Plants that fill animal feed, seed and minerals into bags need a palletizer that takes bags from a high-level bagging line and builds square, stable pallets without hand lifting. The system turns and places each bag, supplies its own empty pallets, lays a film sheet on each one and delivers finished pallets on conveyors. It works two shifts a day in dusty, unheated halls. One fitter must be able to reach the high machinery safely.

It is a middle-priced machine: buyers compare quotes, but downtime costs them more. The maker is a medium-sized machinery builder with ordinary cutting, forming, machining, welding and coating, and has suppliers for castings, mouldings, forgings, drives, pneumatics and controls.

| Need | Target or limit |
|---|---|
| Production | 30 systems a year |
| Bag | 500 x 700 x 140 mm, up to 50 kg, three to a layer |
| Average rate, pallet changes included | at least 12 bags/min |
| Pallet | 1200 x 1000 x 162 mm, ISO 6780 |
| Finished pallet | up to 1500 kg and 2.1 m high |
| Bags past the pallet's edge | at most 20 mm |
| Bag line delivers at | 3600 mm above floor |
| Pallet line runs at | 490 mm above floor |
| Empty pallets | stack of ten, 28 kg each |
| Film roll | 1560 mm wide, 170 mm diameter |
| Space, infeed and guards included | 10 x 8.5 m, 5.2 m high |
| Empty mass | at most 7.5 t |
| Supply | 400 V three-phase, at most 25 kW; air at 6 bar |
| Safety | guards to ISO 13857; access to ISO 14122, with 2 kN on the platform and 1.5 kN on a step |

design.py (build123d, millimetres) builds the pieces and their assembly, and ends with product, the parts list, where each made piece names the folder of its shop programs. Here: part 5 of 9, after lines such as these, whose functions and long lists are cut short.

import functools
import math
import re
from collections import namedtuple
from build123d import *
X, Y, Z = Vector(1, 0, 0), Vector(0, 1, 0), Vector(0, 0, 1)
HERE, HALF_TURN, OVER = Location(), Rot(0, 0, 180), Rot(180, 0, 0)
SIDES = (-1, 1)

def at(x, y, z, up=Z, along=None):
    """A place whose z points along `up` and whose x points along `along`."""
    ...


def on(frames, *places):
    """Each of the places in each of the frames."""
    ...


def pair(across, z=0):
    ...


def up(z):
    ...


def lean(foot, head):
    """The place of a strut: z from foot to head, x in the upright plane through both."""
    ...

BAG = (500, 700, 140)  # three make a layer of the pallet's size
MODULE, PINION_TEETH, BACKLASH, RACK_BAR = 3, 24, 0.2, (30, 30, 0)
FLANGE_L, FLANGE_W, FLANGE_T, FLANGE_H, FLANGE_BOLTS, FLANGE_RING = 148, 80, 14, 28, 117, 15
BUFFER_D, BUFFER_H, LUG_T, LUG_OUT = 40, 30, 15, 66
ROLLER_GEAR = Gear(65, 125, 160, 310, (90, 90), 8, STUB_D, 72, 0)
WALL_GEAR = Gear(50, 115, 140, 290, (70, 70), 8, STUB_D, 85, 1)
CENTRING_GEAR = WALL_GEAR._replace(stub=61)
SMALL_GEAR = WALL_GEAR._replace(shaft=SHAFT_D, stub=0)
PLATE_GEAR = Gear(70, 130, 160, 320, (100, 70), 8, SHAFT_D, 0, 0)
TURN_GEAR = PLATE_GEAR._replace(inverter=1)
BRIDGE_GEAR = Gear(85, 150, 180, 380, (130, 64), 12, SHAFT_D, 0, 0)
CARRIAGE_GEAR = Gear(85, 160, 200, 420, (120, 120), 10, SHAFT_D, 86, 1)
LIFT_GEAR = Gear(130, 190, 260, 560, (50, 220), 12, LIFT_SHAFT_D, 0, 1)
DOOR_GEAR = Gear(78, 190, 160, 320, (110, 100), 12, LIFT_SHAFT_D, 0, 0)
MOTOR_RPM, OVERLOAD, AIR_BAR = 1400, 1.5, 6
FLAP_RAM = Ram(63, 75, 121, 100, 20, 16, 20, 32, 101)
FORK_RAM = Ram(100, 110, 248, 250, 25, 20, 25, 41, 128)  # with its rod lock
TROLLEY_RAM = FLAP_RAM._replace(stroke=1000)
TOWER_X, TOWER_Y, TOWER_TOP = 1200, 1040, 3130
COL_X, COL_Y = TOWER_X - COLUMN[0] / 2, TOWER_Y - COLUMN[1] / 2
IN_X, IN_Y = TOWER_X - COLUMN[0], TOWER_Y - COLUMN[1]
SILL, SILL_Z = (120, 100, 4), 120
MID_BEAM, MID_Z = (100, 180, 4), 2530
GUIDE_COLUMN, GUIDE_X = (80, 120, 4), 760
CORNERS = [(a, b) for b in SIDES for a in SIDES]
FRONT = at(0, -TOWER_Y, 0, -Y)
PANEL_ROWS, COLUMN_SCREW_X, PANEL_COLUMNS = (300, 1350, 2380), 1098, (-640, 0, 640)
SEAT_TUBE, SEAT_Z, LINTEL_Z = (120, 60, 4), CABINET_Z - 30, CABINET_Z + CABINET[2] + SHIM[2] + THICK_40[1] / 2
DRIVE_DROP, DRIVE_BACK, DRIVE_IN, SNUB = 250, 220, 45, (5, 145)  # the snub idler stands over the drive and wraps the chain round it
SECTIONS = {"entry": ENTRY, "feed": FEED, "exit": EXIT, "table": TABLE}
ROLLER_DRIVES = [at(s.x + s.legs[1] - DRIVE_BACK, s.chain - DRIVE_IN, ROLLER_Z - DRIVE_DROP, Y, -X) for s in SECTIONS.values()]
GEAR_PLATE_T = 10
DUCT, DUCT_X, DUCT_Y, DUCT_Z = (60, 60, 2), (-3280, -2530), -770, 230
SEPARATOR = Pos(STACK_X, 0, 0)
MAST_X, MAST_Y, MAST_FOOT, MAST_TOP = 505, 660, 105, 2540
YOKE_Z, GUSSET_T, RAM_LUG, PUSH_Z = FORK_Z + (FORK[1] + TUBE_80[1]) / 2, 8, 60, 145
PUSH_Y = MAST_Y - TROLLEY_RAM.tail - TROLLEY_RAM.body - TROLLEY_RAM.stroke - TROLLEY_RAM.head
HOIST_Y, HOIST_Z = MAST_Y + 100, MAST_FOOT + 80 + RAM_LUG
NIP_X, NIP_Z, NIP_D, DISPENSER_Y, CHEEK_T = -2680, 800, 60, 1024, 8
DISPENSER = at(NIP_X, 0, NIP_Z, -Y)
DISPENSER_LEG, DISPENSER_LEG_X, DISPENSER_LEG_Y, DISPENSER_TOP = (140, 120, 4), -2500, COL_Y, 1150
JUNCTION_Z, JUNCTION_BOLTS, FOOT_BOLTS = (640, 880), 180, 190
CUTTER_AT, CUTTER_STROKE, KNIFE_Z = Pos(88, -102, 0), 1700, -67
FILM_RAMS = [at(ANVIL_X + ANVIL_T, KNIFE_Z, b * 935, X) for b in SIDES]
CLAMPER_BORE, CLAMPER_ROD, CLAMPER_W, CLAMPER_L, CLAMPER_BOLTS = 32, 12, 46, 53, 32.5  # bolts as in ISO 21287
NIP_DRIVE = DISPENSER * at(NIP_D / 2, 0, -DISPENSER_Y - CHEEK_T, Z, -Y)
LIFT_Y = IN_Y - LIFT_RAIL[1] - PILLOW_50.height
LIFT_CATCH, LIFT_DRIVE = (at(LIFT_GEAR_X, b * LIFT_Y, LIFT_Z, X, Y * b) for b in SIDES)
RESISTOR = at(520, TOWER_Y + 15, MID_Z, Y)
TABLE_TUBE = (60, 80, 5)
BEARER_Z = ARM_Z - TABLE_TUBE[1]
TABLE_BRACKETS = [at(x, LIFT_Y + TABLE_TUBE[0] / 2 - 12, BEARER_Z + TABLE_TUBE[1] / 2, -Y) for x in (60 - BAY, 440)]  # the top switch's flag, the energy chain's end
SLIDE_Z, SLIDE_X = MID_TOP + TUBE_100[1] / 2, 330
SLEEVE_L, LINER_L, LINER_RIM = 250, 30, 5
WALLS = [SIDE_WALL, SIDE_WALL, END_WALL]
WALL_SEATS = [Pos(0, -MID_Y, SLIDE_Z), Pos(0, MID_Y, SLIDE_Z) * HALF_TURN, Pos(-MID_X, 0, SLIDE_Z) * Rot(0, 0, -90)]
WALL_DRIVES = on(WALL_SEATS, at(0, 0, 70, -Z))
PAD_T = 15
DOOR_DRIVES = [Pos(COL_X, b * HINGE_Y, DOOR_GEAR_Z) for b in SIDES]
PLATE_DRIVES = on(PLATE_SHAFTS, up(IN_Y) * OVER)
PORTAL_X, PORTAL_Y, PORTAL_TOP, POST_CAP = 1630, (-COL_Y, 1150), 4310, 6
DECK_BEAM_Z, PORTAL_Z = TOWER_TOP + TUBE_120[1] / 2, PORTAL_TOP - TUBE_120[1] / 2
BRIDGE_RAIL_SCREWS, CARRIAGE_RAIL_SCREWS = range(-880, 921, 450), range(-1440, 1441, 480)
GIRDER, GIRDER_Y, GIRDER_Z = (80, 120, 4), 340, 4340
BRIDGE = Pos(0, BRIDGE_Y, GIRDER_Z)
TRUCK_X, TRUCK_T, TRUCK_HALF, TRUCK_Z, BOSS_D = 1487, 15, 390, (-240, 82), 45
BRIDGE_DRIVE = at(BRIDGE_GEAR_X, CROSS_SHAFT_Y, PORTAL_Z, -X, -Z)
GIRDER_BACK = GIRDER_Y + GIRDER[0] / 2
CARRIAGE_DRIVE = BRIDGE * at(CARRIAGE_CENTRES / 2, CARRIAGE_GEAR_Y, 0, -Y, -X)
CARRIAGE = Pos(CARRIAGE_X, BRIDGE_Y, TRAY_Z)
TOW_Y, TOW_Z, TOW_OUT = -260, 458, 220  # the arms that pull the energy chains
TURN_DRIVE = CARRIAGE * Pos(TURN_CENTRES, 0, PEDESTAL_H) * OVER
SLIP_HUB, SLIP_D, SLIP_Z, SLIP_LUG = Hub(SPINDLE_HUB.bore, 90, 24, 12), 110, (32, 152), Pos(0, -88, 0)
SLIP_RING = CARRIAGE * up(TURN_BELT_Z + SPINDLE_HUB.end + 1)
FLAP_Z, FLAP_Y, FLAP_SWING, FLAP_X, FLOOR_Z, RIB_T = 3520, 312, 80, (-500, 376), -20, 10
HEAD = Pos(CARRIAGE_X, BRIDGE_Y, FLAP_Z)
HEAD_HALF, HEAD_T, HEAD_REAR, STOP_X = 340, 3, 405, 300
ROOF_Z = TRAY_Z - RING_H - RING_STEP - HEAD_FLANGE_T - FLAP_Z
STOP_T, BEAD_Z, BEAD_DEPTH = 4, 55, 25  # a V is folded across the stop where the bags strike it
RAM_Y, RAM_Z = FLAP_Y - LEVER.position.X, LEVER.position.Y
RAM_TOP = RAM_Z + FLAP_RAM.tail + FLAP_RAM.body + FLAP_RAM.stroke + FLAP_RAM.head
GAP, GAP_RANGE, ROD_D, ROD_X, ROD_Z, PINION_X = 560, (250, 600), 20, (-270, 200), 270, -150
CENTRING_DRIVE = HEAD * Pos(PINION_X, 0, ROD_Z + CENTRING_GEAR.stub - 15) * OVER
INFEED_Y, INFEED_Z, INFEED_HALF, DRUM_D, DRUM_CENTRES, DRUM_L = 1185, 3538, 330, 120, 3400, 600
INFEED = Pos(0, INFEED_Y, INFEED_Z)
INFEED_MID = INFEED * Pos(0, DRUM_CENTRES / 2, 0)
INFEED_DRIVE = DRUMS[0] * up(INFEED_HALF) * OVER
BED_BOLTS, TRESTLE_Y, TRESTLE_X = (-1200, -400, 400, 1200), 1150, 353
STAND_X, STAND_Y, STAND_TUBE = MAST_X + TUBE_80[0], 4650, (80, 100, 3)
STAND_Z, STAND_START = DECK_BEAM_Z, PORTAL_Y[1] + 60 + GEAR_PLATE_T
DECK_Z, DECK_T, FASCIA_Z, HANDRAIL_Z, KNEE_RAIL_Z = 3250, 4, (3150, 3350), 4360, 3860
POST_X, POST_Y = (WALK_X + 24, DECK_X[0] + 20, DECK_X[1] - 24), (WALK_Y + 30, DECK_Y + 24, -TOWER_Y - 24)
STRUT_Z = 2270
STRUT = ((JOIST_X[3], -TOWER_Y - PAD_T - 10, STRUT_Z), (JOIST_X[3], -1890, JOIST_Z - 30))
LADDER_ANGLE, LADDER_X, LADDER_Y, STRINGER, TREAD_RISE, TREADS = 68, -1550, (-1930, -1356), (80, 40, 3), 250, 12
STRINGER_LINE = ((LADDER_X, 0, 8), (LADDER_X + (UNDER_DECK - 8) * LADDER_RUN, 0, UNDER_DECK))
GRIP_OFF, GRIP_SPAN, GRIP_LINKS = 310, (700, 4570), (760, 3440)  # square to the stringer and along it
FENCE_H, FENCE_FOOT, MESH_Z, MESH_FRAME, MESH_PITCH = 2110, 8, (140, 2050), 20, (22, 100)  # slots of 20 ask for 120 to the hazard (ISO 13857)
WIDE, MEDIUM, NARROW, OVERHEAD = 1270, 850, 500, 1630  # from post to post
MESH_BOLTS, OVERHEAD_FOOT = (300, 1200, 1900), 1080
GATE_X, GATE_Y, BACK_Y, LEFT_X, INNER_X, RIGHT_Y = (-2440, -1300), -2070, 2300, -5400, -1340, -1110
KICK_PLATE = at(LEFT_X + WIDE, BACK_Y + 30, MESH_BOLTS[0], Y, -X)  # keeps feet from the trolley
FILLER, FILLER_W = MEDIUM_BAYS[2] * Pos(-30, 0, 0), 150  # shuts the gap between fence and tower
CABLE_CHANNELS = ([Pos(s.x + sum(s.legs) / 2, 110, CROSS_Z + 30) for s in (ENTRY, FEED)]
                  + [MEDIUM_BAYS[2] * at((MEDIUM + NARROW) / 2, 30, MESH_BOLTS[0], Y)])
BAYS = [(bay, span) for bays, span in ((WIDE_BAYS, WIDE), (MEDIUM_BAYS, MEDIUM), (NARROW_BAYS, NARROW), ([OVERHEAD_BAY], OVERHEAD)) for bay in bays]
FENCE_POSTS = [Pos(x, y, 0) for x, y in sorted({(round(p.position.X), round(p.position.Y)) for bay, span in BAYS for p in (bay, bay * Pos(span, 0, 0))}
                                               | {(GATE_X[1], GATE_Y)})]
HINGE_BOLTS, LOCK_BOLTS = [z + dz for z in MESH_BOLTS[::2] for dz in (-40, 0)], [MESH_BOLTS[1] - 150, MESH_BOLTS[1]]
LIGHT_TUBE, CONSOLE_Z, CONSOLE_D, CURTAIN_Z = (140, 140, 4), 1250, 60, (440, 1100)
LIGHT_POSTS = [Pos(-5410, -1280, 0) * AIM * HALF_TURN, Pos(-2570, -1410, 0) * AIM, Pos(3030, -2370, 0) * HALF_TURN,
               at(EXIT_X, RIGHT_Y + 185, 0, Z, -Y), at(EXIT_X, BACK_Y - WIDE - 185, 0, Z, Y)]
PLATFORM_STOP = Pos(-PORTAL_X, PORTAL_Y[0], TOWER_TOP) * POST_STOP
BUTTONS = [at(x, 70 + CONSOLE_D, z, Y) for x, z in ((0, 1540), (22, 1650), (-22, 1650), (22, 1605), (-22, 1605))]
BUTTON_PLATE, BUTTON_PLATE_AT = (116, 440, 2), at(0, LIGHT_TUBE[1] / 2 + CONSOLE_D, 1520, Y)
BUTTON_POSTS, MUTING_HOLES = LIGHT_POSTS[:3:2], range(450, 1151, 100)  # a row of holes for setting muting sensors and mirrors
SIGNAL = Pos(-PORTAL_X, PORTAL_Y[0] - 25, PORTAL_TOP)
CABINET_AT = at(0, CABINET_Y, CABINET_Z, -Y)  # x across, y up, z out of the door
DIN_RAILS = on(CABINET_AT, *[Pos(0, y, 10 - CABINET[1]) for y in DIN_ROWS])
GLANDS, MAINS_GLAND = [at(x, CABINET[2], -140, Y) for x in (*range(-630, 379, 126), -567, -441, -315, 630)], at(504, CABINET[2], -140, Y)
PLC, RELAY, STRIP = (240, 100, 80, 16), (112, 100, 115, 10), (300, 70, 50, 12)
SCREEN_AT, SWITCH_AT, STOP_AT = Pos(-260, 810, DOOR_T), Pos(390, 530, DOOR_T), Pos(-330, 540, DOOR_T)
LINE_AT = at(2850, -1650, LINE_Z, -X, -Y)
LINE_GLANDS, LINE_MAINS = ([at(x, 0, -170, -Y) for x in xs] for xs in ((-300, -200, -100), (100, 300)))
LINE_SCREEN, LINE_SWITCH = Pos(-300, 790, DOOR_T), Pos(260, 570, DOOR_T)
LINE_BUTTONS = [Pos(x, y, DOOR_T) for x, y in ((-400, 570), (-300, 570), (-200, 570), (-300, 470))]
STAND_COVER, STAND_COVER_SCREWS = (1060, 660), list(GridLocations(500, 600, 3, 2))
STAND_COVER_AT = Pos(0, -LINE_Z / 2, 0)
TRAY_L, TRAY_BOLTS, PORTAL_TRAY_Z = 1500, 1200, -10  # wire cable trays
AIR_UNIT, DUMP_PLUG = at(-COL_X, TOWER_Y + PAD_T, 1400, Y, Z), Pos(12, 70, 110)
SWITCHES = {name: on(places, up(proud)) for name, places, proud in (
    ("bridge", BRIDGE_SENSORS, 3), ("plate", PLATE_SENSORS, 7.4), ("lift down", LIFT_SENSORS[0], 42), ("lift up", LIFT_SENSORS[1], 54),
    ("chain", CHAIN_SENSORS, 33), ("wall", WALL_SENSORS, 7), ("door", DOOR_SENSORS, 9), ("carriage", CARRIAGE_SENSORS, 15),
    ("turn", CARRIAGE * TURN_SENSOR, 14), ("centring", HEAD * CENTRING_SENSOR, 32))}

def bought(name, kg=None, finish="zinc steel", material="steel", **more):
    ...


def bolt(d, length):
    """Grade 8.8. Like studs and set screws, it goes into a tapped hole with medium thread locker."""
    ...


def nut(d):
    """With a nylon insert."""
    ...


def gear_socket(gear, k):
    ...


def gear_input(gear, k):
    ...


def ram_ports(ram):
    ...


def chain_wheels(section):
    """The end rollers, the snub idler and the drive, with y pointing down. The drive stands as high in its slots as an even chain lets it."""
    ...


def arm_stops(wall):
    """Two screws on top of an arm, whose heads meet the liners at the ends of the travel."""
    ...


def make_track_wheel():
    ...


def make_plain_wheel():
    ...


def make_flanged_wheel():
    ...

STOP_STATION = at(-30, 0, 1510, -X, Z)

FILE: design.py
@bought("ISO4017 M6x16")
def make_bolt_m6x16():
    with BuildPart() as part:
        bolt(6, 16)
    return part.part


@bought("ISO4017 M6x20")
def make_bolt_m6x20():
    with BuildPart() as part:
        bolt(6, 20)
    return part.part


@bought("ISO4017 M6x35")
def make_bolt_m6x35():
    with BuildPart() as part:
        bolt(6, 35)
    return part.part


@bought("ISO4017 M8x16")
def make_bolt_m8x16():
    with BuildPart() as part:
        bolt(8, 16)
    return part.part


@bought("ISO4017 M8x20")
def make_bolt_m8x20():
    with BuildPart() as part:
        bolt(8, 20)
    return part.part


@bought("ISO4017 M8x25")
def make_bolt_m8x25():
    with BuildPart() as part:
        bolt(8, 25)
    return part.part


@bought("ISO4017 M8x35")
def make_bolt_m8x35():
    with BuildPart() as part:
        bolt(8, 35)
    return part.part


@bought("ISO4017 M8x70")
def make_bolt_m8x70():
    with BuildPart() as part:
        bolt(8, 70)
    return part.part


@bought("ISO4017 M10x20")
def make_bolt_m10x20():
    with BuildPart() as part:
        bolt(10, 20)
    return part.part


@bought("ISO4017 M10x30")
def make_bolt_m10x30():
    with BuildPart() as part:
        bolt(10, 30)
    return part.part


@bought("ISO4017 M10x90")
def make_bolt_m10x90():
    with BuildPart() as part:
        bolt(10, 90)
    return part.part


@bought("ISO4017 M12x40")
def make_bolt_m12x40():
    with BuildPart() as part:
        bolt(12, 40)
    return part.part


@bought("ISO4017 M12x65")
def make_bolt_m12x65():
    with BuildPart() as part:
        bolt(12, 65)
    return part.part


@bought("ISO4017 M12x80")
def make_bolt_m12x80():
    with BuildPart() as part:
        bolt(12, 80)
    return part.part


@bought("ISO4017 M12x150")
def make_bolt_m12x150():
    with BuildPart() as part:
        bolt(12, 150)
    return part.part


@bought("ISO4017 M16x40")
def make_bolt_m16x40():
    with BuildPart() as part:
        bolt(16, 40)
    return part.part


@bought("ISO4017 M16x140")
def make_bolt_m16x140():
    with BuildPart() as part:
        bolt(16, 140)
    return part.part


@bought("ISO7040 M6")
def make_nut_m6():
    with BuildPart() as part:
        nut(6)
    return part.part


@bought("ISO7040 M8")
def make_nut_m8():
    with BuildPart() as part:
        nut(8)
    return part.part


@bought("ISO7040 M10")
def make_nut_m10():
    with BuildPart() as part:
        nut(10)
    return part.part


@bought("ISO7040 M12")
def make_nut_m12():
    with BuildPart() as part:
        nut(12)
    return part.part


# ---------------------------------------------------------------- further places, and the bodies that move
IN_MESH = Rot(0, 0, 180 / PINION_TEETH)
SUNK = 0.28  # a countersunk head under the face of its rail
STRUT_SEAT = at(STRUT[0][0], -TOWER_Y - PAD_T, STRUT_Z, -Y, Z)
TABLE_BUFFERS = [Pos(a * SLIDE_X, b * LIFT_Y, BEARER_Z + TABLE_TUBE[1] / 2 + LUG_T) for a, b in CORNERS]
ROLLER_MOTORS = [drive * Pos(0, DRIVE_DROP - chain_wheels(s)[-1][1], 0) for drive, s in zip(ROLLER_DRIVES, SECTIONS.values())]
SNUB_STUDS = on(ROLLER_DRIVES, Pos(-SNUB[0], DRIVE_DROP - SNUB[1], GEAR_PLATE_T))
FAR_LINER = up(SLEEVE_L) * Rot(0, 180, 0)
RODS = on(HEAD, *[at(x, 0, ROD_Z, Y) for x in ROD_X])
FLAP_RAMS = on(HEAD, *[at(FLAP_X[1] - FLAP_RAM.seat / 2, b * RAM_Y, RAM_TOP, -Z, Y * -b) for b in SIDES])
EYE_PINS = on(HEAD, *[at(FLAP_X[1], b * RAM_Y, z, -X) for z in (RAM_TOP, RAM_Z) for b in SIDES])
HEAD_VALVES, TOWER_VALVES = HEAD * at(STOP_X + STOP_T, 0, 200, X), AIR_UNIT * Pos(-190, 0, 0)
HELD_BAG = HEAD * at(STOP_X - BAG[1] / 2 - 5, 0, FLOOR_Z, Z, Y)
PUSH_RAM, HOIST_RAM = SEPARATOR * at(0, PUSH_Y, PUSH_Z, Y, Z), SEPARATOR * at(0, HOIST_Y, HOIST_Z, Z, Y)
MAST_FEET = on(SEPARATOR, *[Pos(a * MAST_X, MAST_Y, MAST_FOOT) for a in SIDES])
STRINGERS = [Pos(0, y, 0) * lean(*STRINGER_LINE) for y in LADDER_Y]
RAIL_ENDS = [at(POST_X[0] - 60, POST_Y[0], HANDRAIL_Z, -X), at(POST_X[1] + 20, POST_Y[0], HANDRAIL_Z, X), at(POST_X[1] - 20, POST_Y[1], HANDRAIL_Z, -X),
             at(POST_X[2] + 20, POST_Y[1], HANDRAIL_Z, X), at(POST_X[2], POST_Y[2] + 20, HANDRAIL_Z, Y)]
GRIP_ENDS = on(STRINGERS, Pos(GRIP_OFF, 0, GRIP_SPAN[0]) * OVER, Pos(GRIP_OFF, 0, GRIP_SPAN[1]))
STAND_ENDS = [at(a * STAND_X, STAND_START, STAND_Z, -Y) for a in SIDES]
STAND_FEET = [Pos(a * STAND_X, STAND_Y, 0) for a in SIDES]
TRESTLES = [INFEED_MID.position.Y + b * TRESTLE_Y for b in SIDES]
TAKE_UPS = on(INFEED, *[at(a * (INFEED_HALF + 14), DRUM_CENTRES - FLANGE_W / 2, 0, -Y, Z * -a) for a in SIDES])
DISPENSER_LEGS = [Pos(DISPENSER_LEG_X, b * DISPENSER_LEG_Y, 0) for b in SIDES]
JUNCTIONS = on(DISPENSER_LEGS[0], *[at(0, -DISPENSER_LEG[1] / 2, z, -Y, Z) for z in JUNCTION_Z])
CUTTER_SLIDE = DISPENSER * CUTTER_AT * up(CUTTER_STROKE / 2)
GATE_POSTS = [Pos(x, GATE_Y, 0) for x in GATE_X]
PLAIN_POSTS = [post for post in FENCE_POSTS if post.position.Y != GATE_Y]
GATE_LOCK = GATE_POSTS[1] * at(0, -30, MESH_BOLTS[1], -Y)
ARM_STOPS = [seat * arm * stop for seat, wall in zip(WALL_SEATS, WALLS) for arm in pair(2 * SLIDE_X) for stop in arm_stops(wall)]
PANEL_SCREWS = on(FRONT, *[Pos(a * x, z, 0) for a in SIDES for x in (GUIDE_X, COLUMN_SCREW_X) for z in PANEL_ROWS],
                  *[Pos(x, z, 0) for x in PANEL_COLUMNS for z in (SILL_Z, SEAT_Z, LINTEL_Z, MID_Z)])
MESH_SCREWS = [bay * place for bay, wide in BAYS for z in MESH_BOLTS[wide == OVERHEAD:] for place in (at(30, 0, z, X), at(wide - 30, 0, z, -X))]
GATE_SCREWS = [post * at(0, -30, z, -Y) for post, zs in zip(GATE_POSTS, (HINGE_BOLTS, LOCK_BOLTS)) for z in zs] + on(GATE_POSTS[0] * STOP_STATION, *pair(100))
SHEET_SCREWS = on(KICK_PLATE, HERE, *pair(2 * WIDE)) + on(FILLER, *[at(0, 0, z, -X) for z in MESH_BOLTS])
COVER_SCREWS = on(LINE_AT * STAND_COVER_AT, *STAND_COVER_SCREWS)
BUTTON_FACES = [post * Pos(0, BUTTON_PLATE[2] * (post in BUTTON_POSTS), 0) for post in LIGHT_POSTS]
PORTAL_SCREWS = [Pos(a * PORTAL_X, y, PORTAL_TOP) for a in SIDES for y in BRIDGE_RAIL_SCREWS]
GIRDER_SCREWS = on(BRIDGE, *[Pos(x, b * GIRDER_Y, GIRDER[1] / 2) for b in SIDES for x in CARRIAGE_RAIL_SCREWS])
BEHIND_TAB = up(-6) * OVER
TERMINALS = on(DIN_RAILS[0], *[Pos(x, 0, 0) for x in (-380, 0, 380)])
BREAKERS = on(DIN_RAILS[1], *[Pos(x, 0, 0) for x in range(-500, -250, 60)])
MAIN_BREAKER, CONTROL_BREAKER, FUSE_BLOCK = DIN_RAILS[1] * Pos(300, 0, 0), DIN_RAILS[1] * Pos(160, 0, 0), DIN_RAILS[2] * Pos(-340, 0, 0)
CONTACTORS = on(DIN_RAILS[1], *pair(70))
POWER_SUPPLY, CONTROLLER, SAFETY_RELAY = on(DIN_RAILS[2], *[Pos(x, 0, 0) for x in (-450, -150, 150)])

WALL_BODIES, DOOR_BODIES = ["front wall", "rear wall", "end wall"], ["front door", "rear door"]
PLATE_BODIES, FLAP_BODIES = ["left plate", "right plate"], ["front flap", "rear flap"]
GUIDE_BODIES, DRUM_BODIES = ["front guide", "rear guide"], ["infeed drum", "tail drum"]
WALL_PINIONS, PLATE_DRIVE_BODIES = [f"{wall} pinion" for wall in WALL_BODIES], [f"{side} shaft" for side in PLATE_BODIES]
CONVEYOR_DRIVES = ["entry drive", "feed drive", "exit drive"]

Copy = namedtuple("Copy", "name piece body place solid")
COPIES = []


def each(name, count):
    return [f"{name} {k + 1}" for k in range(count)]


def fit(maker, places, bodies="frame"):
    """Copies of a piece at the places; several bodies take equal shares of them in turn."""
    bodies, before = [bodies] if isinstance(bodies, str) else bodies, sum(copy.piece == maker.title for copy in COPIES)
    for k, place in enumerate(places):
        COPIES.append(Copy(f"{maker.title}-{before + k + 1}", maker.title, bodies[k * len(bodies) // len(places)], place, place * maker()))
    return [copy.solid for copy in COPIES[-len(places):]]


def named(maker, body=None):
    """The names of a piece's copies, all of them or those of one body."""
    return [copy.name for copy in COPIES if copy.piece == maker.title and body in (None, copy.body)]


def one(maker, body=None):
    return named(maker, body)[0]


@functools.cache
def copy_of(name):
    return next(copy for copy in COPIES if copy.name == name)


def body_of(name):
    return copy_of(name).body


@functools.cache
def box_of(name):
    return copy_of(name).solid.bounding_box(optimal=False)


def near(name, *makers):
    """The copy of one of the pieces that lies nearest to the copy named."""
    return min((other for maker in makers for other in named(maker)), key=lambda other: (box_of(other).center() - box_of(name).center()).length)


def beneath(name, *makers):
    """The copies of the pieces, fitted earlier, that reach up to the copy named."""
    box, earlier = box_of(name), [copy.name for copy in COPIES[:COPIES.index(copy_of(name))]]
    return [other for maker in makers for other in named(maker)
            if other in earlier and min(*(box_of(other).max - box.min), *(box.max - box_of(other).min)) > -0.1]


def joined(kind, maker, *seats):
    """Each copy of a piece with the seat that it lies in or on."""
    def outside(name, seat):
        spot, box = box_of(name).center(), box_of(seat)
        return max(*(box.min - spot), *(spot - box.max))

    others = [other for seat in seats for other in named(seat)]
    return [[name, min(others, key=functools.partial(outside, name)), kind] for name in named(maker)]


# ---------------------------------------------------------------- joints, each named after the body that it moves
def xyz(vector):
    return [round(v, 4) for v in vector]


def joint(kind, body, carrier, place, travel=None, **more):
    """A hinge about, or a slide along, the z of a place."""
    return {"name": body, "type": kind, "on": carrier, "moves": body, "at": xyz(place.position), "axis": xyz(Plane(place).z_dir),
            **({"range": travel} if travel else {}), **more}


def wheels(maker, carrier="frame", prefix=""):
    """Hinges for the copies of a piece that turn all round about their own axes."""
    return [joint("hinge", copy.body, carrier, copy.place) for copy in COPIES if copy.piece == maker.title and copy.body.startswith(prefix)]


def couple(follower, driver, **more):
    return {"follows": body_of(follower), "drive": body_of(driver), "between": [follower, driver], **more}


def rolling(slide, rail):
    """The wheels of a slide, which their rails turn."""
    return [{"follows": body_of(wheel), "drive": slide, "between": [wheel, near(wheel, rail)], "friction": True}
            for wheel in named(make_track_wheel) + named(make_flanged_wheel) + named(make_plain_wheel) if body_of(wheel).startswith(f"{slide} wheel")]


def stops(body, ends, bumpers, *makers):
    """At each end of a slide, a copy and the piece that it meets."""
    return [{"joint": body, "at": end, "between": [bumper, near(bumper, maker)]} for end, bumper, maker in zip(ends, bumpers, makers * 2)]


def geared(body, output, motor, kw, ratio, efficiency, radius=None, brake=True):
    """A four-pole geared motor, rated at the joint; on a slide it drives a wheel of the radius."""
    rpm = MOTOR_RPM / ratio
    rated = 9550 * kw / rpm * efficiency * (1000 / radius if radius else 1)
    speed = rpm * math.tau * radius / 60 if radius else rpm * 6
    return {"joint": body, "by": [near(output, motor), output], "rated": round(rated), "peak": round(OVERLOAD * rated), "speed": round(speed), "brake": brake}


def pneumatic(body, cylinder, rod, bore, speed, pulling=0, lever=None):
    """An air cylinder, rated at the joint; where it pulls, its rod takes from the area; on a hinge it works on a lever."""
    force = AIR_BAR / 10 * math.pi * (bore ** 2 - pulling ** 2) / 4 * (lever / 1000 if lever else 1)
    return {"joint": body, "by": [cylinder, rod], "rated": round(0.8 * force), "peak": round(force), "speed": speed}


def per_mm(radius):
    """The degrees that a wheel turns for each millimetre of its slide."""
    return round(math.degrees(1 / radius), 5)


# ---------------------------------------------------------------- cables and hoses
HYBRID, CONTROL, LEAD = (14, "dark grey plastic"), (8, "grey plastic"), (4, "black plastic")
MAINS, EARTH = (20, "dark grey plastic"), (6, "#6fae2c plastic")  # 5 x 10 and 1 x 10 mm2
FEEDER, BRANCH, CORE = (16, "black plastic"), (10, "black plastic"), (7, "black plastic")  # 3 x 10, 3 x 4 and 1 x 10 mm2
HOSE, FEED_HOSE, ENERGY_CHAIN = (8, "#2f7fd6 plastic"), (12, "#2f7fd6 plastic"), (44, "black plastic")  # an energy chain is drawn round


def cable(kind, *route):
    """Reads a route of bodies, of places that it passes along their z, and of corners, which are rounded."""
    stations, body, through_ = [], "frame", []
    for item in route:
        if isinstance(item, str):
            body = item
        else:
            stations.append((body, *((item.position, Plane(item).z_dir) if isinstance(item, Location) else (Vector(item), None))))
    for k, (body, spot, way) in enumerate(stations):
        if way is None:
            before, after = spot - stations[k - 1][1], stations[k + 1][1] - spot
            radius = min(5 * kind[0], 0.48 * before.length, 0.48 * after.length)
            through_ += [[body, xyz(spot + leg.normalized() * side * radius), xyz(leg.normalized())] for side, leg in zip(SIDES, (before, after))]
        else:
            through_.append([body, xyz(spot), xyz(way)])
    return {"d": kind[0], "finish": kind[1], "through": through_}


def into(port):
    return port * OVER


def terminal(place, size, k, side):
    return place * Pos((k + 0.5) * size[0] / size[3] - size[0] / 2, side * 0.39 * size[1], 0.65 * size[2])


def field(k, side=1):
    """The terminal that serves gland k."""
    return terminal(TERMINALS[k // 3 % 3], STRIP, 4 * (k % 3) + 1 + k // 9, side)


def gland(k, cabinet=CABINET_AT, glands=GLANDS):
    """The way out through a gland."""
    return on(cabinet * glands[k], up(-12), up(32))


def back(way):
    return [into(place) for place in way[::-1]]


MOTORS = {
    **{name: (place, WALL_GEAR) for name, place in zip(WALL_BODIES, WALL_DRIVES)},
    **{name: (place, DOOR_GEAR) for name, place in zip(DOOR_BODIES, DOOR_DRIVES)},
    **{name: (place, PLATE_GEAR) for name, place in zip(PLATE_BODIES, PLATE_DRIVES)},
    **{name: (place, ROLLER_GEAR) for name, place in zip(SECTIONS, ROLLER_MOTORS)},
    "lift": (LIFT_DRIVE, LIFT_GEAR), "bridge": (BRIDGE_DRIVE, BRIDGE_GEAR), "carriage": (CARRIAGE_DRIVE, CARRIAGE_GEAR), "turn": (TURN_DRIVE, TURN_GEAR),
    "centring": (CENTRING_DRIVE, CENTRING_GEAR), "infeed": (INFEED_DRIVE, PLATE_GEAR), "nip": (NIP_DRIVE, SMALL_GEAR),
}


def power_in(motor):
    return into(MOTORS[motor][0] * gear_socket(MOTORS[motor][1], -1))


def power_out(motor):
    return MOTORS[motor][0] * gear_socket(MOTORS[motor][1], 1)


def input_of(motor, k):
    return into(MOTORS[motor][0] * gear_input(MOTORS[motor][1], k))


def plug(sensor, behind):
    return sensor * up(-behind) * OVER


def switch_plug(name, k=0):
    return plug(SWITCHES[name][k], 85)

def lane(channel, y, start, end, z=12):
    """A run in a cable channel."""
    return on(CABLE_CHANNELS[channel], *[at(x, y, z, X * math.copysign(1, end - start)) for x in (start, end)])


def duct(y):
    return [at(x, DUCT_Y + y, DUCT_Z - 15, -X) for x in (DUCT_X[1] + 15, DUCT_X[0] - 15)]


def contact(button, side):
    """Where a lead leaves a button's contact block."""
    return button * at(9.5 * side, 0, -30, X * side)


def valve(block_, k, side):
    return block_ * Pos(22 * (k - 1.5), 25 * side, 44)


def switches(ram):
    """Where the lead of a cylinder's sensors leaves its slot."""
    return at(ram.cap / 2 - 2, 0, ram.tail + (ram.body + ram.stroke) / 2, X)


def box_port(box, k, side):
    return JUNCTIONS[box] * at(45 * k, 65 * side, 45, Y * side)


def looms(buttons):
    """Jumpers from the back of each button to the next."""
    backs = [(button * up(-42)).position for button in buttons]
    return [cable(LEAD, *[at(*end, (b - a).normalized(), Plane(buttons[0]).z_dir) for end in (a, b)]) for a, b in zip(backs, backs[1:])]


def chain_run(ends, offset=0):
    """The fixed end of an energy chain or loop, the body that pulls it, and the moving end."""
    return [ends[0] * Pos(offset, 0, 0), ends[1], ends[2] * Pos(offset, 0, 0)]


BRIDGE_LOOP = (at(PORTAL_X + 100, 0, PORTAL_Z + PORTAL_TRAY_Z - 40, -Y), "bridge", BRIDGE * at(PORTAL_X + 100, 0, TRUCK_Z[1] + 67, Y))
CARRIAGE_LOOP = (BRIDGE * at(0, -GIRDER_BACK - 40, -10, X), "carriage", CARRIAGE * at(0, -GIRDER_BACK - 40, TOW_Z + 43, -X))
LIFT_LOOP = (at(200, IN_Y - 2, MID_Z - 50, -Z), at(200, IN_Y - 20, 1500, -Z), "lift", TABLE_BRACKETS[1] * at(0, 100, -36, Y))
SLIP_IN = on(SLIP_RING, *[at(a * 25, 0, SLIP_Z[1], -Z) for a in SIDES])
SLIP_OUT = [[SLIP_RING * at(a * 10, 0, SLIP_HUB.end, -Z), HEAD * at(a * 10, 0, ROOF_Z - 10, -Z)] for a in SIDES]
CLAMP_PORTS = on(DISPENSER, *on(FILM_RAMS, Pos(8, 0, CLAMPER_L)))
OVER_GATE = [at(x, GATE_Y + 25, FENCE_H - 25, X) for x in (GATE_X[0] + 80, GATE_X[1] - 80)]
TROLLEY_LOOP = (SEPARATOR * at(200, 1300, 30, Y), "trolley", SEPARATOR * at(200, HOIST_Y + 50, 210, -Y))
VALVE_AIR, VALVE_PLUG, BUTTON_LEAD = at(0, 45, 28, Y), at(0, -45, 28, -Y), BUTTONS[0] * at(0, 9.5, -30, Y)
CURTAIN_PLUG, SWITCH_IN, SWITCH_OUT = Pos(-95, 0, CURTAIN_Z[0]) * OVER, at(0, 30, -60, -Y), at(0, -30, -60, -Y)
ANGLED_PLUG, SWITCH_EARTH = at(6, 0, -80, X), at(30, 0, -60, -X)  # the mains cable's earth core ends on a terminal beside the switch's poles

CABLES = [
    # supply
    cable(MAINS, at(3210, -2700, 10, Y), (3210, -1950, 10), (3210, -1950, 400), (3020, -1950, 400), *back(gland(1, LINE_AT, LINE_MAINS)),
          (3020, -1950, 1600), (2890, -1910, 1600), LINE_AT * LINE_SWITCH * SWITCH_IN),
    cable(MAINS, LINE_AT * LINE_SWITCH * SWITCH_OUT, (2890, -1910, 1050), (3020, -1750, 1050), *gland(0, LINE_AT, LINE_MAINS), (3020, -1750, 270),
          (3230, -1750, 270), (3230, -1025, 270), (2800, -1025, 270), *lane(2, 30, 560, -560, 16), (1330, -1058, 270), (1330, -890, 270),
          (1030, -890, 270), (1030, -950, 700), (1030, -950, 2270), (504, -950, 2270), *back(gland(0, glands=[MAINS_GLAND])), (504, -945, 1930),
          (390, -1045, 1930), CABINET_AT * SWITCH_AT * SWITCH_IN),
    # string 1
    cable(HYBRID, field(3), (-110, -1050, 1830), (-250, -1050, 1830), (-250, -950, 1830), *gland(3), (-250, -950, 2430), (490, -950, 2430),
          (490, -1070, 2430), (490, -1070, 2630), (590, -1070, 2630), (590, -970, 2630), (410, -970, 2630), (410, -970, 2770), (410, -1090, 2770),
          power_in("front wall")),
    cable(HYBRID, power_out("front wall"), (390, -1070, 2850), (390, -1070, 3010), (-1230, -1070, 3010), (-1230, -930, 3010), (-1230, -930, 2610),
          (-1230, -390, 2610), (-1230, -390, 2770), power_in("end wall")),
    cable(HYBRID, power_out("end wall"), (-1250, -410, 2850), (-1070, -410, 2850), (-1070, 70, 2850), (-1210, 70, 2850), (-1210, 70, 2610),
          (-1210, 1010, 2610), (-1210, 1010, 3070), (-1210, 1110, 3070), power_in("left plate")),
    cable(HYBRID, power_out("left plate"), (-1610, 1110, 2990), (-1610, 1110, 3110), (-410, 1110, 3110), (-410, 1110, 2990), (-410, 990, 2990),
          (-410, 990, 2770), (-410, 1090, 2770), power_in("rear wall")),
    cable(HYBRID, power_out("rear wall"), (-430, 1090, 2850), (-430, 1090, 3090), (-430, 1230, 3090), (-430, 1230, 3250), (530, 1230, 3250),
          (530, 1630, 3250), (530, 1630, 3490), power_in("infeed")),
    # string 2
    cable(HYBRID, field(4), (-10, -1070, 1830), (-130, -1070, 1830), (-130, -1070, 1950), (-130, -950, 1950), *gland(4), (-126, -945, 2270),
          (-300, -1010, 2270), (-1050, -1010, 2270), (-1050, -1010, 590), (-1050, -910, 590), (-1210, -910, 590), (-1210, -910, 130),
          (-1210, 150, 130), (-1310, 150, 130), (-1310, 150, 230), *lane(1, 35, 700, 100), (-2130, 150, 230), (-2130, 150, 350), (-2130, 310, 350),
          (-2130, 310, 250), power_in("feed")),
    cable(HYBRID, power_out("feed"), (-2130, 310, 170), (-2130, 490, 170), (-2130, 490, 330), (-2130, 610, 330), (-2410, 610, 330),
          (-2410, 1070, 330), (-2550, 1070, 330), power_in("nip")),
    cable(HYBRID, power_out("nip"), (-2550, 1150, 390), (-2690, 1150, 390), (-2690, 1050, 390), (-2590, 1050, 390), (-2590, 630, 390),
          (-3330, 630, 390), (-3330, 630, 230), (-3430, 630, 230), (-3430, 530, 230), (-3310, 530, 230), (-3310, 150, 230), *lane(0, 35, 700, 150),
          (-3990, 150, 230), (-3990, 150, 350), (-3990, 310, 350), (-3990, 310, 250), power_in("entry")),
    # string 3
    cable(HYBRID, field(5), (90, -1050, 1830), (90, -1050, 1730), (90, -950, 1730), (190, -950, 1730), (190, -950, 1850), (10, -950, 1850),
          *gland(5), (-10, -930, 2230), (-10, -930, 2930), (110, -930, 2930), (110, -810, 2930), (110, -810, 3150), (110, -910, 3150),
          (110, -910, 3270), (1130, -910, 3270), (1130, 1230, 3270), (710, 1230, 3270), (710, 1230, 3110), (610, 1230, 3110), (610, 1510, 3110),
          (610, 1510, 2950), power_in("lift")),
    # string 4
    cable(HYBRID, field(6), (270, -1070, 1830), (270, -1070, 1970), (130, -1070, 1970), (130, -950, 1970), *gland(6), (130, -950, 2390),
          (530, -950, 2390), (530, -1070, 2390), (810, -1070, 2390), (810, -1070, 2650), (810, -910, 2650), (810, -910, 2930), (1610, -910, 2930),
          (1610, -1110, 2930), (1610, -1110, 3070), power_in("right plate")),
    cable(HYBRID, power_out("right plate"), (1590, -1110, 2990), (1590, -930, 2990), (1590, -930, 3090), (1710, -930, 3090), (1710, -930, 3250),
          (1710, 1230, 3250), (1710, 1230, 3730), (1910, 1230, 3730), power_in("bridge")),
    cable(HYBRID, power_out("bridge"), (1910, 1310, 3730), (1710, 1310, 3730), (1710, 1090, 3730), (1710, 1090, 4210), *chain_run(BRIDGE_LOOP, -10),
          (1730, 810, 4490), (1430, 810, 4490), (1430, 910, 4490), (1430, 910, 4210), (1430, 810, 4210), (790, 810, 4210), (790, 910, 4210),
          power_in("carriage")),
    cable(HYBRID, "bridge", power_out("carriage"), (750, 990, 4210), (750, 990, 4450), (750, 890, 4450), (1490, 890, 4450), (1490, -70, 4450),
          (1490, -70, 4350), (1100, -102, 4350), (10, -102, 4350), (10, -102, 4450), (-90, -70, 4450), (-90, -70, 4330),
          *chain_run(CARRIAGE_LOOP, -10), (-530, -50, 4610), (-530, 90, 4610), (-530, 90, 4210), (-530, -30, 4210), (170, -30, 4210),
          (170, 470, 4210), (170, 470, 4550), (490, 470, 4550), (490, 270, 4550), power_in("turn")),
    cable(HYBRID, "carriage", power_out("turn"), (410, 250, 4630), (410, 250, 4510), (-470, 250, 4510), (-470, 370, 4510), SLIP_IN[1]),
    cable(HYBRID, "head", *SLIP_OUT[0], (-510, 370, 3990), (-230, 370, 3990), (-230, 370, 3870), (-230, 270, 3870), power_in("centring")),
    cable(ENERGY_CHAIN, *BRIDGE_LOOP), cable(ENERGY_CHAIN, "bridge", *CARRIAGE_LOOP),
    # string 5
    cable(HYBRID, field(7), (370, -1090, 1830), (250, -1090, 1830), (250, -1090, 1950), (250, -950, 1950), *gland(7), (252, -945, 2270),
          (400, -1010, 2270), (1070, -1010, 2270), (1070, -1010, 1210), (1070, -910, 1210), (1070, -910, 1110), (1250, -910, 1110),
          (1250, -910, 1010), (1610, -910, 1010), (1610, -790, 1010), (1610, -790, 850), power_in("front door")),
    cable(HYBRID, power_out("front door"), (1510, -870, 830), (1510, -750, 830), (1210, -750, 830), (1210, -910, 830), (1210, -910, 170),
          (1210, 910, 170), (1210, 910, 830), (1210, 750, 830), (1510, 750, 830), (1510, 870, 830), power_in("rear door")),
    cable(HYBRID, power_out("rear door"), (1570, 810, 850), (1570, 930, 850), (1230, 930, 850), (1230, 930, 130), (1230, 530, 130), (1350, 530, 130),
          (1350, 310, 130), (1350, 310, 270), power_in("exit")),
    cable(HYBRID, power_out("exit"), (1350, 310, 190), (1350, 550, 190), (1350, 550, 90), (1210, 550, 90), (1210, 1070, 90), (1210, 1070, 2410),
          (100, 1070, 2410), (100, 910, 2410), (100, 910, 2590), (200, 910, 2590), *LIFT_LOOP, (440, 892, 450), (440, 790, 450), (440, 790, 265),
          (530, 790, 265), (530, 185, 265), (-130, 185, 265), (-130, 277, 265), power_in("table")),  # under the table's arm, past the rear wall's edge
    cable(ENERGY_CHAIN, *LIFT_LOOP),
    # air
    cable(FEED_HOSE, at(-COL_X, BACK_Y + 200, 10, -Y), (-1130, 2390, 10), (-1310, 2390, 10), (-1310, 1050, 10), (-1310, 1050, 90), (-1310, 970, 90),
          (-1310, 970, 1410), (-1310, 1090, 1410), AIR_UNIT * at(12, -100, 38, Y)),
    cable(FEED_HOSE, AIR_UNIT * at(-5, 100, 38, Y), (-930, 1090, 1390), (-930, 1090, 1210), into(TOWER_VALVES * VALVE_AIR)),
    cable(FEED_HOSE, AIR_UNIT * at(30, 100, 38, Y), (-810, 1090, 1430), (-810, 930, 1430), (-810, 930, 2990), (-810, 1070, 2990), (-810, 1070, 3110),
          (1550, 1070, 3110), (1550, 1070, 4090), (1750, 1070, 4090), (1750, 1070, 4230), *chain_run(BRIDGE_LOOP, 10), (1750, 450, 4490),
          (1750, 450, 4370), (1750, 330, 4370), (1750, 330, 4450), (1590, 330, 4450), (1590, -50, 4450), (1510, -50, 4450), (1510, -50, 4370),
          (1100, -102, 4370), (30, -102, 4370), (30, -102, 4480), (-110, -42, 4480), (-110, -42, 4330), *chain_run(CARRIAGE_LOOP, 10),
          (-530, -50, 4610), (-530, -50, 4530), (-530, 150, 4530), (-530, 150, 4410), (-530, 370, 4410), SLIP_IN[0]),
    cable(FEED_HOSE, "head", *SLIP_OUT[1], at(-445, 393, 3995, X), (-170, 393, 3995), into(HEAD_VALVES * VALVE_AIR)),
    cable(HOSE, valve(TOWER_VALVES, 0, -1), (-1150, 1130, 1170), (-1210, 1130, 1170), (-1210, 910, 1170), (-1210, 910, 150), (-1210, 70, 150),
          (-1210, 70, 210), *lane(1, -38, 700, -700), *lane(0, -38, 700, 100), (-4050, 70, 230), (-4050, 70, 290), (-4050, 10, 290),
          (-4050, 10, 210), (-4050, -550, 210), into(PUSH_RAM * ram_ports(TROLLEY_RAM)[0])),
    cable(HOSE, valve(TOWER_VALVES, 0, 1), (-1110, 1110, 1190), (-1230, 1110, 1190), (-1230, 930, 1190), (-1230, 930, 150), (-1230, 90, 150),
          (-1230, 90, 210), *lane(1, -20, 700, -700), *lane(0, -20, 700, 50), (-4050, 90, 230), (-4050, 90, 290), (-4050, 170, 290),
          (-4050, 170, 210), (-4050, 550, 210), into(PUSH_RAM * ram_ports(TROLLEY_RAM)[1])),
    cable(HOSE, valve(TOWER_VALVES, 1, -1), (-1170, 1130, 1190), (-1070, 1130, 1190), (-1070, 910, 1190), (-1070, 910, 170), (-1190, 910, 170),
          (-1190, 110, 170), (-1190, 110, 230), *lane(1, 0, 700, -700), *lane(0, 0, 700, 300), (-3810, 110, 230), (-3810, 110, 290),
          (-3810, 230, 290), (-3730, 230, 290), (-3730, 230, 30), (-3730, 1230, 30), (-3870, 1230, 30), *chain_run(TROLLEY_LOOP, -10),
          (-3870, 750, 210), (-3990, 750, 210), (-3990, 750, 310), (-3990, 850, 310), (-4050, 850, 310), into(HOIST_RAM * ram_ports(FORK_RAM)[0])),
    cable(HOSE, valve(TOWER_VALVES, 1, 1), (-1110, 1130, 1210), (-1210, 1130, 1210), (-1210, 930, 1210), (-1210, 930, 170), (-1210, 130, 170),
          (-1210, 130, 230), *lane(1, 18, 700, -700), *lane(0, 18, 700, 400), (-3730, 130, 230), (-3730, 130, 310), (-3730, 510, 310),
          (-3730, 510, 90), (-3730, 1250, 90), (-3730, 1250, 30), (-3850, 1250, 30), *chain_run(TROLLEY_LOOP, 10), (-3850, 730, 210),
          (-3990, 730, 210), (-3990, 730, 770), (-3990, 850, 770), (-4050, 850, 770), into(HOIST_RAM * ram_ports(FORK_RAM)[1])),
    cable(HOSE, valve(TOWER_VALVES, 2, -1), (-1150, 1130, 1230), (-1210, 1130, 1230), (-1210, 930, 1230), (-1290, 930, 1230), (-1290, 930, 490),
          (-1290, 630, 490), (-2590, 630, 490), (-2590, 630, 650), (-2590, 950, 650), DISPENSER * CUTTER_AT * at(0, -20, 80 - DISPENSER_Y, Y)),
    cable(HOSE, valve(TOWER_VALVES, 2, 1), (-1130, 1130, 1230), (-1070, 1130, 1230), (-1070, 930, 1230), (-1070, 930, 470), (-1070, 630, 470),
          (-2590, 630, 470), (-2590, 990, 470), DISPENSER * CUTTER_AT * at(0, -20, 40 - DISPENSER_Y, Y)),
    cable(HOSE, valve(TOWER_VALVES, 3, -1), (-1150, 1130, 1250), (-1210, 1130, 1250), (-1210, 950, 1250), (-1290, 950, 1250), (-1290, 950, 450),
          (-1290, 630, 450), (-2690, 630, 450), (-2690, 630, 690), (-2690, 990, 690), (-2690, 990, 750), (-2590, 990, 750), (-2590, 930, 750),
          into(CLAMP_PORTS[0])),
    cable(HOSE, valve(TOWER_VALVES, 3, 1), (-1130, 1130, 1250), (-1070, 1130, 1250), (-1070, 890, 1250), (-1310, 890, 1250), (-1310, 890, 1070),
          (-1310, -650, 1070), (-1310, -650, 330), (-1310, -550, 330), (-2510, -550, 330), (-2510, -890, 330), (-2510, -890, 750),
          (-2590, -890, 750), (-2590, -950, 750), into(CLAMP_PORTS[1])),
    cable(HOSE, "head", valve(HEAD_VALVES, 0, -1), (-70, 335, 3690), (-70, 290, 3690), (-130, 290, 3690), "front cylinder",
          into(FLAP_RAMS[0] * ram_ports(FLAP_RAM)[1])),
    cable(HOSE, "head", valve(HEAD_VALVES, 0, 1), (-70, 335, 3750), (-70, 335, 3870), (-70, 230, 3870), (-130, 230, 3870), "front cylinder",
          into(FLAP_RAMS[0] * ram_ports(FLAP_RAM)[0])),
    cable(HOSE, "head", valve(HEAD_VALVES, 3, -1), (-70, 400, 3690), (-70, 450, 3690), (-130, 450, 3690), "rear cylinder",
          into(FLAP_RAMS[1] * ram_ports(FLAP_RAM)[1])),
    cable(HOSE, "head", valve(HEAD_VALVES, 3, 1), (-70, 400, 3750), (-70, 400, 3870), (-70, 510, 3870), (-130, 510, 3870), "rear cylinder",
          into(FLAP_RAMS[1] * ram_ports(FLAP_RAM)[0])),
    # stop circuit, buttons and lamps
    cable(CONTROL, field(0), (-490, -1010, 1830), (-630, -1010, 1830), (-630, -1010, 2010), (-630, -950, 2010), *gland(0), (-630, -950, 2190),
          (-690, -950, 2190), (-690, -950, 2270), (-830, -950, 2270), (-830, -950, 430), (-830, -1010, 430), (-1070, -1010, 430), (-1070, -630, 430),
          (-2530, -630, 430), (-2530, -910, 430), (-2410, -910, 430), (-2410, -910, 590), (-2410, -1090, 590), into(box_port(0, -1, -1))),
    cable(CONTROL, box_port(0, 1, -1), (-2410, -1090, 690), (-2410, -1090, 830), into(box_port(1, -1, -1))),
    cable(CONTROL, box_port(0, -1, 1), (-2590, -1090, 590), (-2590, -910, 590), (-2590, -910, 210), (-2450, -910, 210), (-2450, -790, 210),
          *duct(-10), (-3310, -770, 210), (-3310, -610, 210), (-3310, -610, 390), (-5390, -610, 390), (-5390, -1030, 390), (-5450, -1030, 390),
          (-5450, -1190, 390), (-5330, -1190, 390), (-5330, -1370, 390), (-5330, -1370, 1190), (-5410, -1370, 1190),
          into(BUTTON_FACES[0] * BUTTON_LEAD)),
    cable(LEAD, box_port(0, 0, 1), (-2590, -1090, 630), (-2590, -910, 630), (-2550, -910, 630), (-2550, -910, 230), (-2470, -910, 230),
          (-2470, -750, 230), *duct(10), (-3310, -750, 210), (-3310, -750, 370), (-3310, -630, 370), (-5390, -630, 370), (-5390, -1030, 370),
          (-5350, -1030, 370), (-5350, -1190, 370), (-5310, -1190, 370), (-5310, -1290, 370), into(LIGHT_POSTS[0] * CURTAIN_PLUG)),
    cable(LEAD, box_port(1, 0, -1), (-2410, -1090, 890), (-2410, -1170, 890), (-2410, -1170, 1210), (-2490, -1170, 1210), (-2490, -1310, 1210),
          (-2570, -1310, 1210), into(LIGHT_POSTS[1] * BUTTON_LEAD)),
    cable(LEAD, box_port(0, 0, -1), (-2410, -1090, 630), (-2410, -1170, 630), (-2490, -1170, 630), (-2490, -1330, 630), (-2490, -1330, 390),
          (-2670, -1330, 390), (-2670, -1410, 390), into(LIGHT_POSTS[1] * CURTAIN_PLUG)),
    cable(LEAD, box_port(1, 1, -1), (-2390, -1090, 930), (-2390, -1290, 930), (-2430, -1290, 930), (-2430, -2010, 930), (-2430, -2010, 1070),
          (-2490, -2010, 1070), (-2490, -2070, 1070), GATE_POSTS[0] * STOP_STATION * at(-38, 0, 30, X)),
    cable(CONTROL, box_port(1, 1, 1), (-2590, -1090, 930), (-2590, -1330, 930), (-2470, -1330, 930), (-2470, -2030, 930), (-2470, -2030, 2090),
          (-2410, -2030, 2090), *OVER_GATE, (-1290, -2030, 2090), (-1250, -2030, 2090), (-1250, -2030, 1270), (-1250, -2130, 1270),
          (-1310, -2130, 1270), GATE_LOCK * at(0, -20, 25, -Y)),
    cable(CONTROL, field(1), (-390, -950, 1830), (-510, -950, 1830), *gland(1), (-510, -950, 2130), (-510, -1010, 2130), (590, -1010, 2130),
          (590, -1010, 2390), (1070, -1010, 2390), (1070, -910, 2390), (1070, -910, 1430), (1230, -910, 1430), (1230, -1010, 1430),
          (1230, -1010, 330), (1330, -1010, 330), (1330, -1070, 330), *lane(2, -30, -560, 560), (2730, -1070, 330), (2730, -1010, 330),
          (2730, -1010, 1190), (2810, -1010, 1190), (2810, -930, 1190), into(LIGHT_POSTS[3] * BUTTON_LEAD)),
    cable(LEAD, LIGHT_POSTS[3] * CURTAIN_PLUG, (2730, -830, 390), (2810, -830, 390), (2810, -890, 390), (2810, -890, 1470), (2810, -930, 1470),
          into(LIGHT_POSTS[3] * BUTTON_LEAD)),
    cable(CONTROL, contact(LIGHT_POSTS[3] * BUTTONS[0], 1), (2810, -970, 1530), (2810, -970, 70), (2810, -790, 70), (2810, -790, 10),
          (2630, -790, 10), (2630, 710, 10), (2630, 710, 70), (2630, 850, 70), into(LIGHT_POSTS[4] * BUTTON_LEAD)),
    cable(LEAD, LIGHT_POSTS[4] * CURTAIN_PLUG, (2710, 750, 390), (2630, 750, 390), (2630, 790, 390), (2630, 790, 1530),
          into(contact(LIGHT_POSTS[4] * BUTTONS[0], -1))),
    cable(CONTROL, contact(LIGHT_POSTS[3] * BUTTONS[0], -1), (2830, -870, 1530), (2830, -870, 1230), (2830, -1030, 1230), (3170, -1030, 1230),
          (3170, -1450, 1230), (3170, -1450, 750), (3030, -1450, 750), *back(gland(1, LINE_AT, LINE_GLANDS)), (3010, -1450, 890), (2850, -1450, 890),
          (2850, -1170, 890), (2850, -1170, 1370), into(contact(LINE_AT * LINE_BUTTONS[0], -1))),
    cable(CONTROL, LINE_AT * plug(LINE_BUTTONS[0], 40), (3130, -1250, 1370), (3130, -1250, 830), (3130, -1550, 830), (3030, -1550, 830),
          *gland(2, LINE_AT, LINE_GLANDS), (3030, -1550, 770), (3170, -1550, 770), (3170, -1550, 1130), (3170, -2270, 1130), (3170, -2270, 1190),
          (3110, -2270, 1190), (3110, -2470, 1190), (3030, -2470, 1190), into(BUTTON_FACES[2] * BUTTON_LEAD)),
    cable(CONTROL, field(10), (-370, -1070, 1830), (-370, -1070, 2050), (-430, -1070, 2050), (-430, -950, 2050), *gland(10), (-450, -950, 2150),
          (-450, -1010, 2150), (570, -1010, 2150), (570, -1010, 2430), (570, -930, 2430), (650, -930, 2430), (650, -930, 2730), (650, -990, 2730),
          (650, -990, 2810), into(LIFT_CATCH * at(125, -12, -55, X))),
    cable(CONTROL, LIFT_CATCH * at(125, 12, -55, X), (630, -1010, 2790), (690, -1010, 2790), (690, -1010, 2990), (690, -1070, 2990),
          (690, -1070, 3130), (-1670, -1070, 3130), (-1670, -1070, 3720), (-1550, -1070, 3720), (-1550, -990, 3720),
          PLATFORM_STOP * at(-38, 0, 30, X)),
    cable(LEAD, field(11), (-270, -950, 1830), (-310, -950, 1830), *gland(11), (-310, -950, 2170), (-310, -1010, 2170), (-590, -1010, 2170),
          (-590, -1010, 2390), (-1070, -1010, 2390), (-1070, -910, 2390), (-1070, -910, 2450), (-1070, 930, 2450), (-1070, 930, 1370),
          (-1070, 1190, 1370), (-1070, 1190, 1410), into(AIR_UNIT * DUMP_PLUG)),
    cable(CONTROL, field(2), (-290, -1010, 1830), (-370, -1010, 1830), (-370, -950, 1830), *gland(2), (-370, -950, 2190), (-370, -1030, 2190),
          (-370, -1030, 2390), (-690, -1030, 2390), (-690, -930, 2390), (-690, -930, 2990), (-690, -1050, 2990), (-690, -1050, 3110),
          (-1650, -1050, 3110), (-1650, -1050, 4330), SIGNAL * at(0, -23, 30, Y)),
    cable(CONTROL, field(8), (470, -950, 1830), (390, -950, 1830), *gland(8), (378, -950, 2390), (830, -950, 2390), (830, -950, 1090),
          (830, -1010, 1090), (1070, -1010, 1090), (1070, -890, 1090), (1210, -890, 1090), (1210, -1010, 1090), (1210, -1010, 310),
          (1330, -1010, 310), (1330, -1070, 310), *lane(2, -12, -560, 560, 16), (2730, -1070, 310), (2730, -1130, 310), (2730, -1130, 810),
          (2810, -1130, 810), (2810, -1030, 810), (3170, -1030, 810), (3170, -1350, 810), (3170, -1350, 750), (3030, -1350, 750),
          *back(gland(0, LINE_AT, LINE_GLANDS)), (3010, -1350, 910), (2850, -1350, 910), (2850, -1410, 910), (2850, -1410, 1590),
          (2850, -1350, 1590), LINE_AT * LINE_SCREEN),
    *looms(on(BUTTON_FACES[0], *BUTTONS)), *looms(on(BUTTON_FACES[2], *BUTTONS)), *looms(on(LINE_AT, *LINE_BUTTONS[1:])),
    cable(LEAD, LINE_AT * plug(LINE_BUTTONS[1], 40), (2890, -1370, 1370), (2890, -1330, 1370), (2850, -1330, 1370), (2850, -1330, 1590),
          LINE_AT * LINE_SCREEN * Pos(-20, 0, 0)),
    # sensors and valves
    cable(LEAD, switch_plug("bridge", 0), (1810, -850, 4335), (1810, -850, 4290), (1700, -850, 4290), (1700, 900, 4290), (1710, 1000, 4330),
          (1710, 1190, 4330), (1870, 1190, 4330), (1870, 1190, 3870), (1950, 1190, 3870), (1950, 1190, 3830), (1950, 1230, 3830), input_of("bridge", -1)),
    cable(LEAD, switch_plug("bridge", 1), (1810, 610, 4335), (1810, 610, 4260), (1710, 610, 4260), (1710, 1170, 4250), (1870, 1170, 4250),
          (1870, 1210, 4250), (1870, 1210, 3830), (1950, 1210, 3830), (1950, 1270, 3830), input_of("bridge", 0)),
    cable(LEAD, switch_plug("bridge", 2), (1810, 835, 4335), (1810, 880, 4335), (1720, 880, 4310), (1720, 1170, 4310),
          (1870, 1170, 4310), (1870, 1350, 4310), (1870, 1350, 3830), (1950, 1350, 3830), (1950, 1310, 3830), input_of("bridge", 1)),
    cable(LEAD, "bridge", switch_plug("carriage", 0), (-1010, -110, 4430), (-1050, -110, 4430), (-1050, -10, 4430), (-1470, -10, 4430),
          (-1470, 750, 4430), (910, 750, 4430), (910, 850, 4430), (910, 850, 4170), (870, 850, 4170), (870, 910, 4170), input_of("carriage", -1)),
    cable(LEAD, "bridge", switch_plug("carriage", 1), (1010, -110, 4450), (1050, -110, 4450), (1050, -30, 4450), (1050, -30, 4390),
          (1470, -30, 4390), (1470, -30, 4430), (1500, 830, 4430), (1210, 830, 4430), (1210, 830, 4250), (1210, 890, 4250), (870, 890, 4250),
          (870, 890, 4190), (870, 950, 4190), input_of("carriage", 0)),
    cable(LEAD, "bridge", switch_plug("carriage", 2), (1330, -110, 4450), (1505, -110, 4470), (1505, 870, 4470), (1505, 870, 4230),
          (1170, 870, 4230), (1170, 870, 4150), (1170, 990, 4150), (870, 990, 4150), (870, 990, 4190), input_of("carriage", 1)),
    cable(LEAD, switch_plug("plate", 0), (-1590, 810, 2830), (-1590, 930, 2830), (-1590, 930, 3030), (-1590, 1150, 3030), (-1670, 1150, 3030),
          (-1670, 1150, 3070), input_of("left plate", -1)),
    cable(LEAD, SWITCHES["plate"][1] * ANGLED_PLUG, (-190, 810, 2870), (-190, 910, 2870), (-190, 910, 2930), (-1670, 910, 2930), (-1670, 1150, 2930),
          (-1670, 1150, 2990), input_of("left plate", 1)),
    cable(LEAD, switch_plug("plate", 2), (1610, -810, 2830), (1610, -870, 2830), (1610, -870, 2910), (1610, -1150, 2910), (1610, -1150, 3070),
          input_of("right plate", -1)),
    cable(LEAD, SWITCHES["plate"][3] * ANGLED_PLUG, (190, -810, 2890), (190, -810, 2930), (190, -930, 2930), (190, -930, 2990), (190, -1050, 2990),
          (190, -1050, 3110), (1690, -1050, 3110), (1690, -1150, 3110), (1690, -1150, 2990), input_of("right plate", 1)),
    cable(LEAD, switch_plug("lift down"), (-190, 1050, 210), (-190, 1050, 170), (710, 1050, 170), (710, 1050, 2990), (710, 1410, 2990),
          (610, 1410, 2990), input_of("lift", -1)),
    cable(LEAD, switch_plug("lift up"), (-650, 970, 2670), (-690, 970, 2670), (-690, 970, 2990), (430, 970, 2990), (430, 1410, 2990),
          (530, 1410, 2990), input_of("lift", 1)),
    cable(BRANCH, power_out("lift"), (530, 1590, 2950), (530, 1590, 2790), (710, 1590, 2790), (710, 1090, 2790), (710, 1090, 2570),
          RESISTOR * at(165, -35, 40, -X)),
    cable(LEAD, switch_plug("chain", 0), (-850, -1030, 2710), (-930, -1030, 2710), (-930, -910, 2710), (-1210, -910, 2710), (-1210, -910, 2630),
          (-1210, -390, 2630), (-1210, -390, 2770), (-1210, -330, 2770), (-1290, -330, 2770), input_of("end wall", -1)),
    cable(LEAD, switch_plug("chain", 1), (870, -1030, 2710), (810, -1030, 2710), (810, -850, 2710), (750, -850, 2710), (750, -850, 2650),
          (690, -850, 2650), (690, -1030, 2650), (390, -1030, 2650), (390, -1030, 2770), (390, -1130, 2770), input_of("front wall", -1)),
    cable(LEAD, switch_plug("chain", 2), (-850, 1050, 2690), (-850, 1050, 2630), (-390, 1050, 2630), (-390, 1050, 2770), (-330, 1050, 2770),
          (-330, 1130, 2770), input_of("rear wall", -1)),
    cable(LEAD, switch_plug("chain", 3), (850, 1050, 2690), (730, 1050, 2690), (730, 1050, 3030), (570, 1050, 3030), (570, 1430, 3030),
          (570, 1430, 2990), input_of("lift", 0)),
    cable(LEAD, switch_plug("wall", 0), (-470, -1210, 2670), (-470, -1030, 2670), (-470, -1030, 2630), (-470, -930, 2630), (-470, -930, 2590),
          (410, -930, 2590), (410, -930, 2810), (410, -1110, 2810), input_of("front wall", 0)),
    cable(LEAD, switch_plug("wall", 1), (530, 1230, 2670), (530, 1070, 2670), (530, 1070, 2610), (-390, 1070, 2610), (-390, 1070, 2810),
          (-330, 1070, 2810), (-330, 1130, 2810), input_of("rear wall", 0)),
    cable(LEAD, switch_plug("wall", 2), (-1330, 470, 2670), (-1330, 470, 2630), (-1330, 390, 2630), (-1230, 390, 2630), (-1230, 390, 2590),
          (-1230, -270, 2590), (-1230, -270, 2730), (-1230, -330, 2730), (-1230, -330, 2810), (-1290, -330, 2810), input_of("end wall", 0)),
    cable(LEAD, switch_plug("door", 0), (1210, -890, 1570), (1210, -990, 1570), (1210, -990, 810), (1210, -930, 810), (1510, -930, 810),
          (1510, -830, 810), input_of("front door", 0)),
    cable(LEAD, switch_plug("door", 1), (1210, 890, 1570), (1210, 990, 1570), (1210, 990, 810), (1210, 930, 810), (1510, 930, 810), (1510, 830, 810),
          input_of("rear door", 0)),
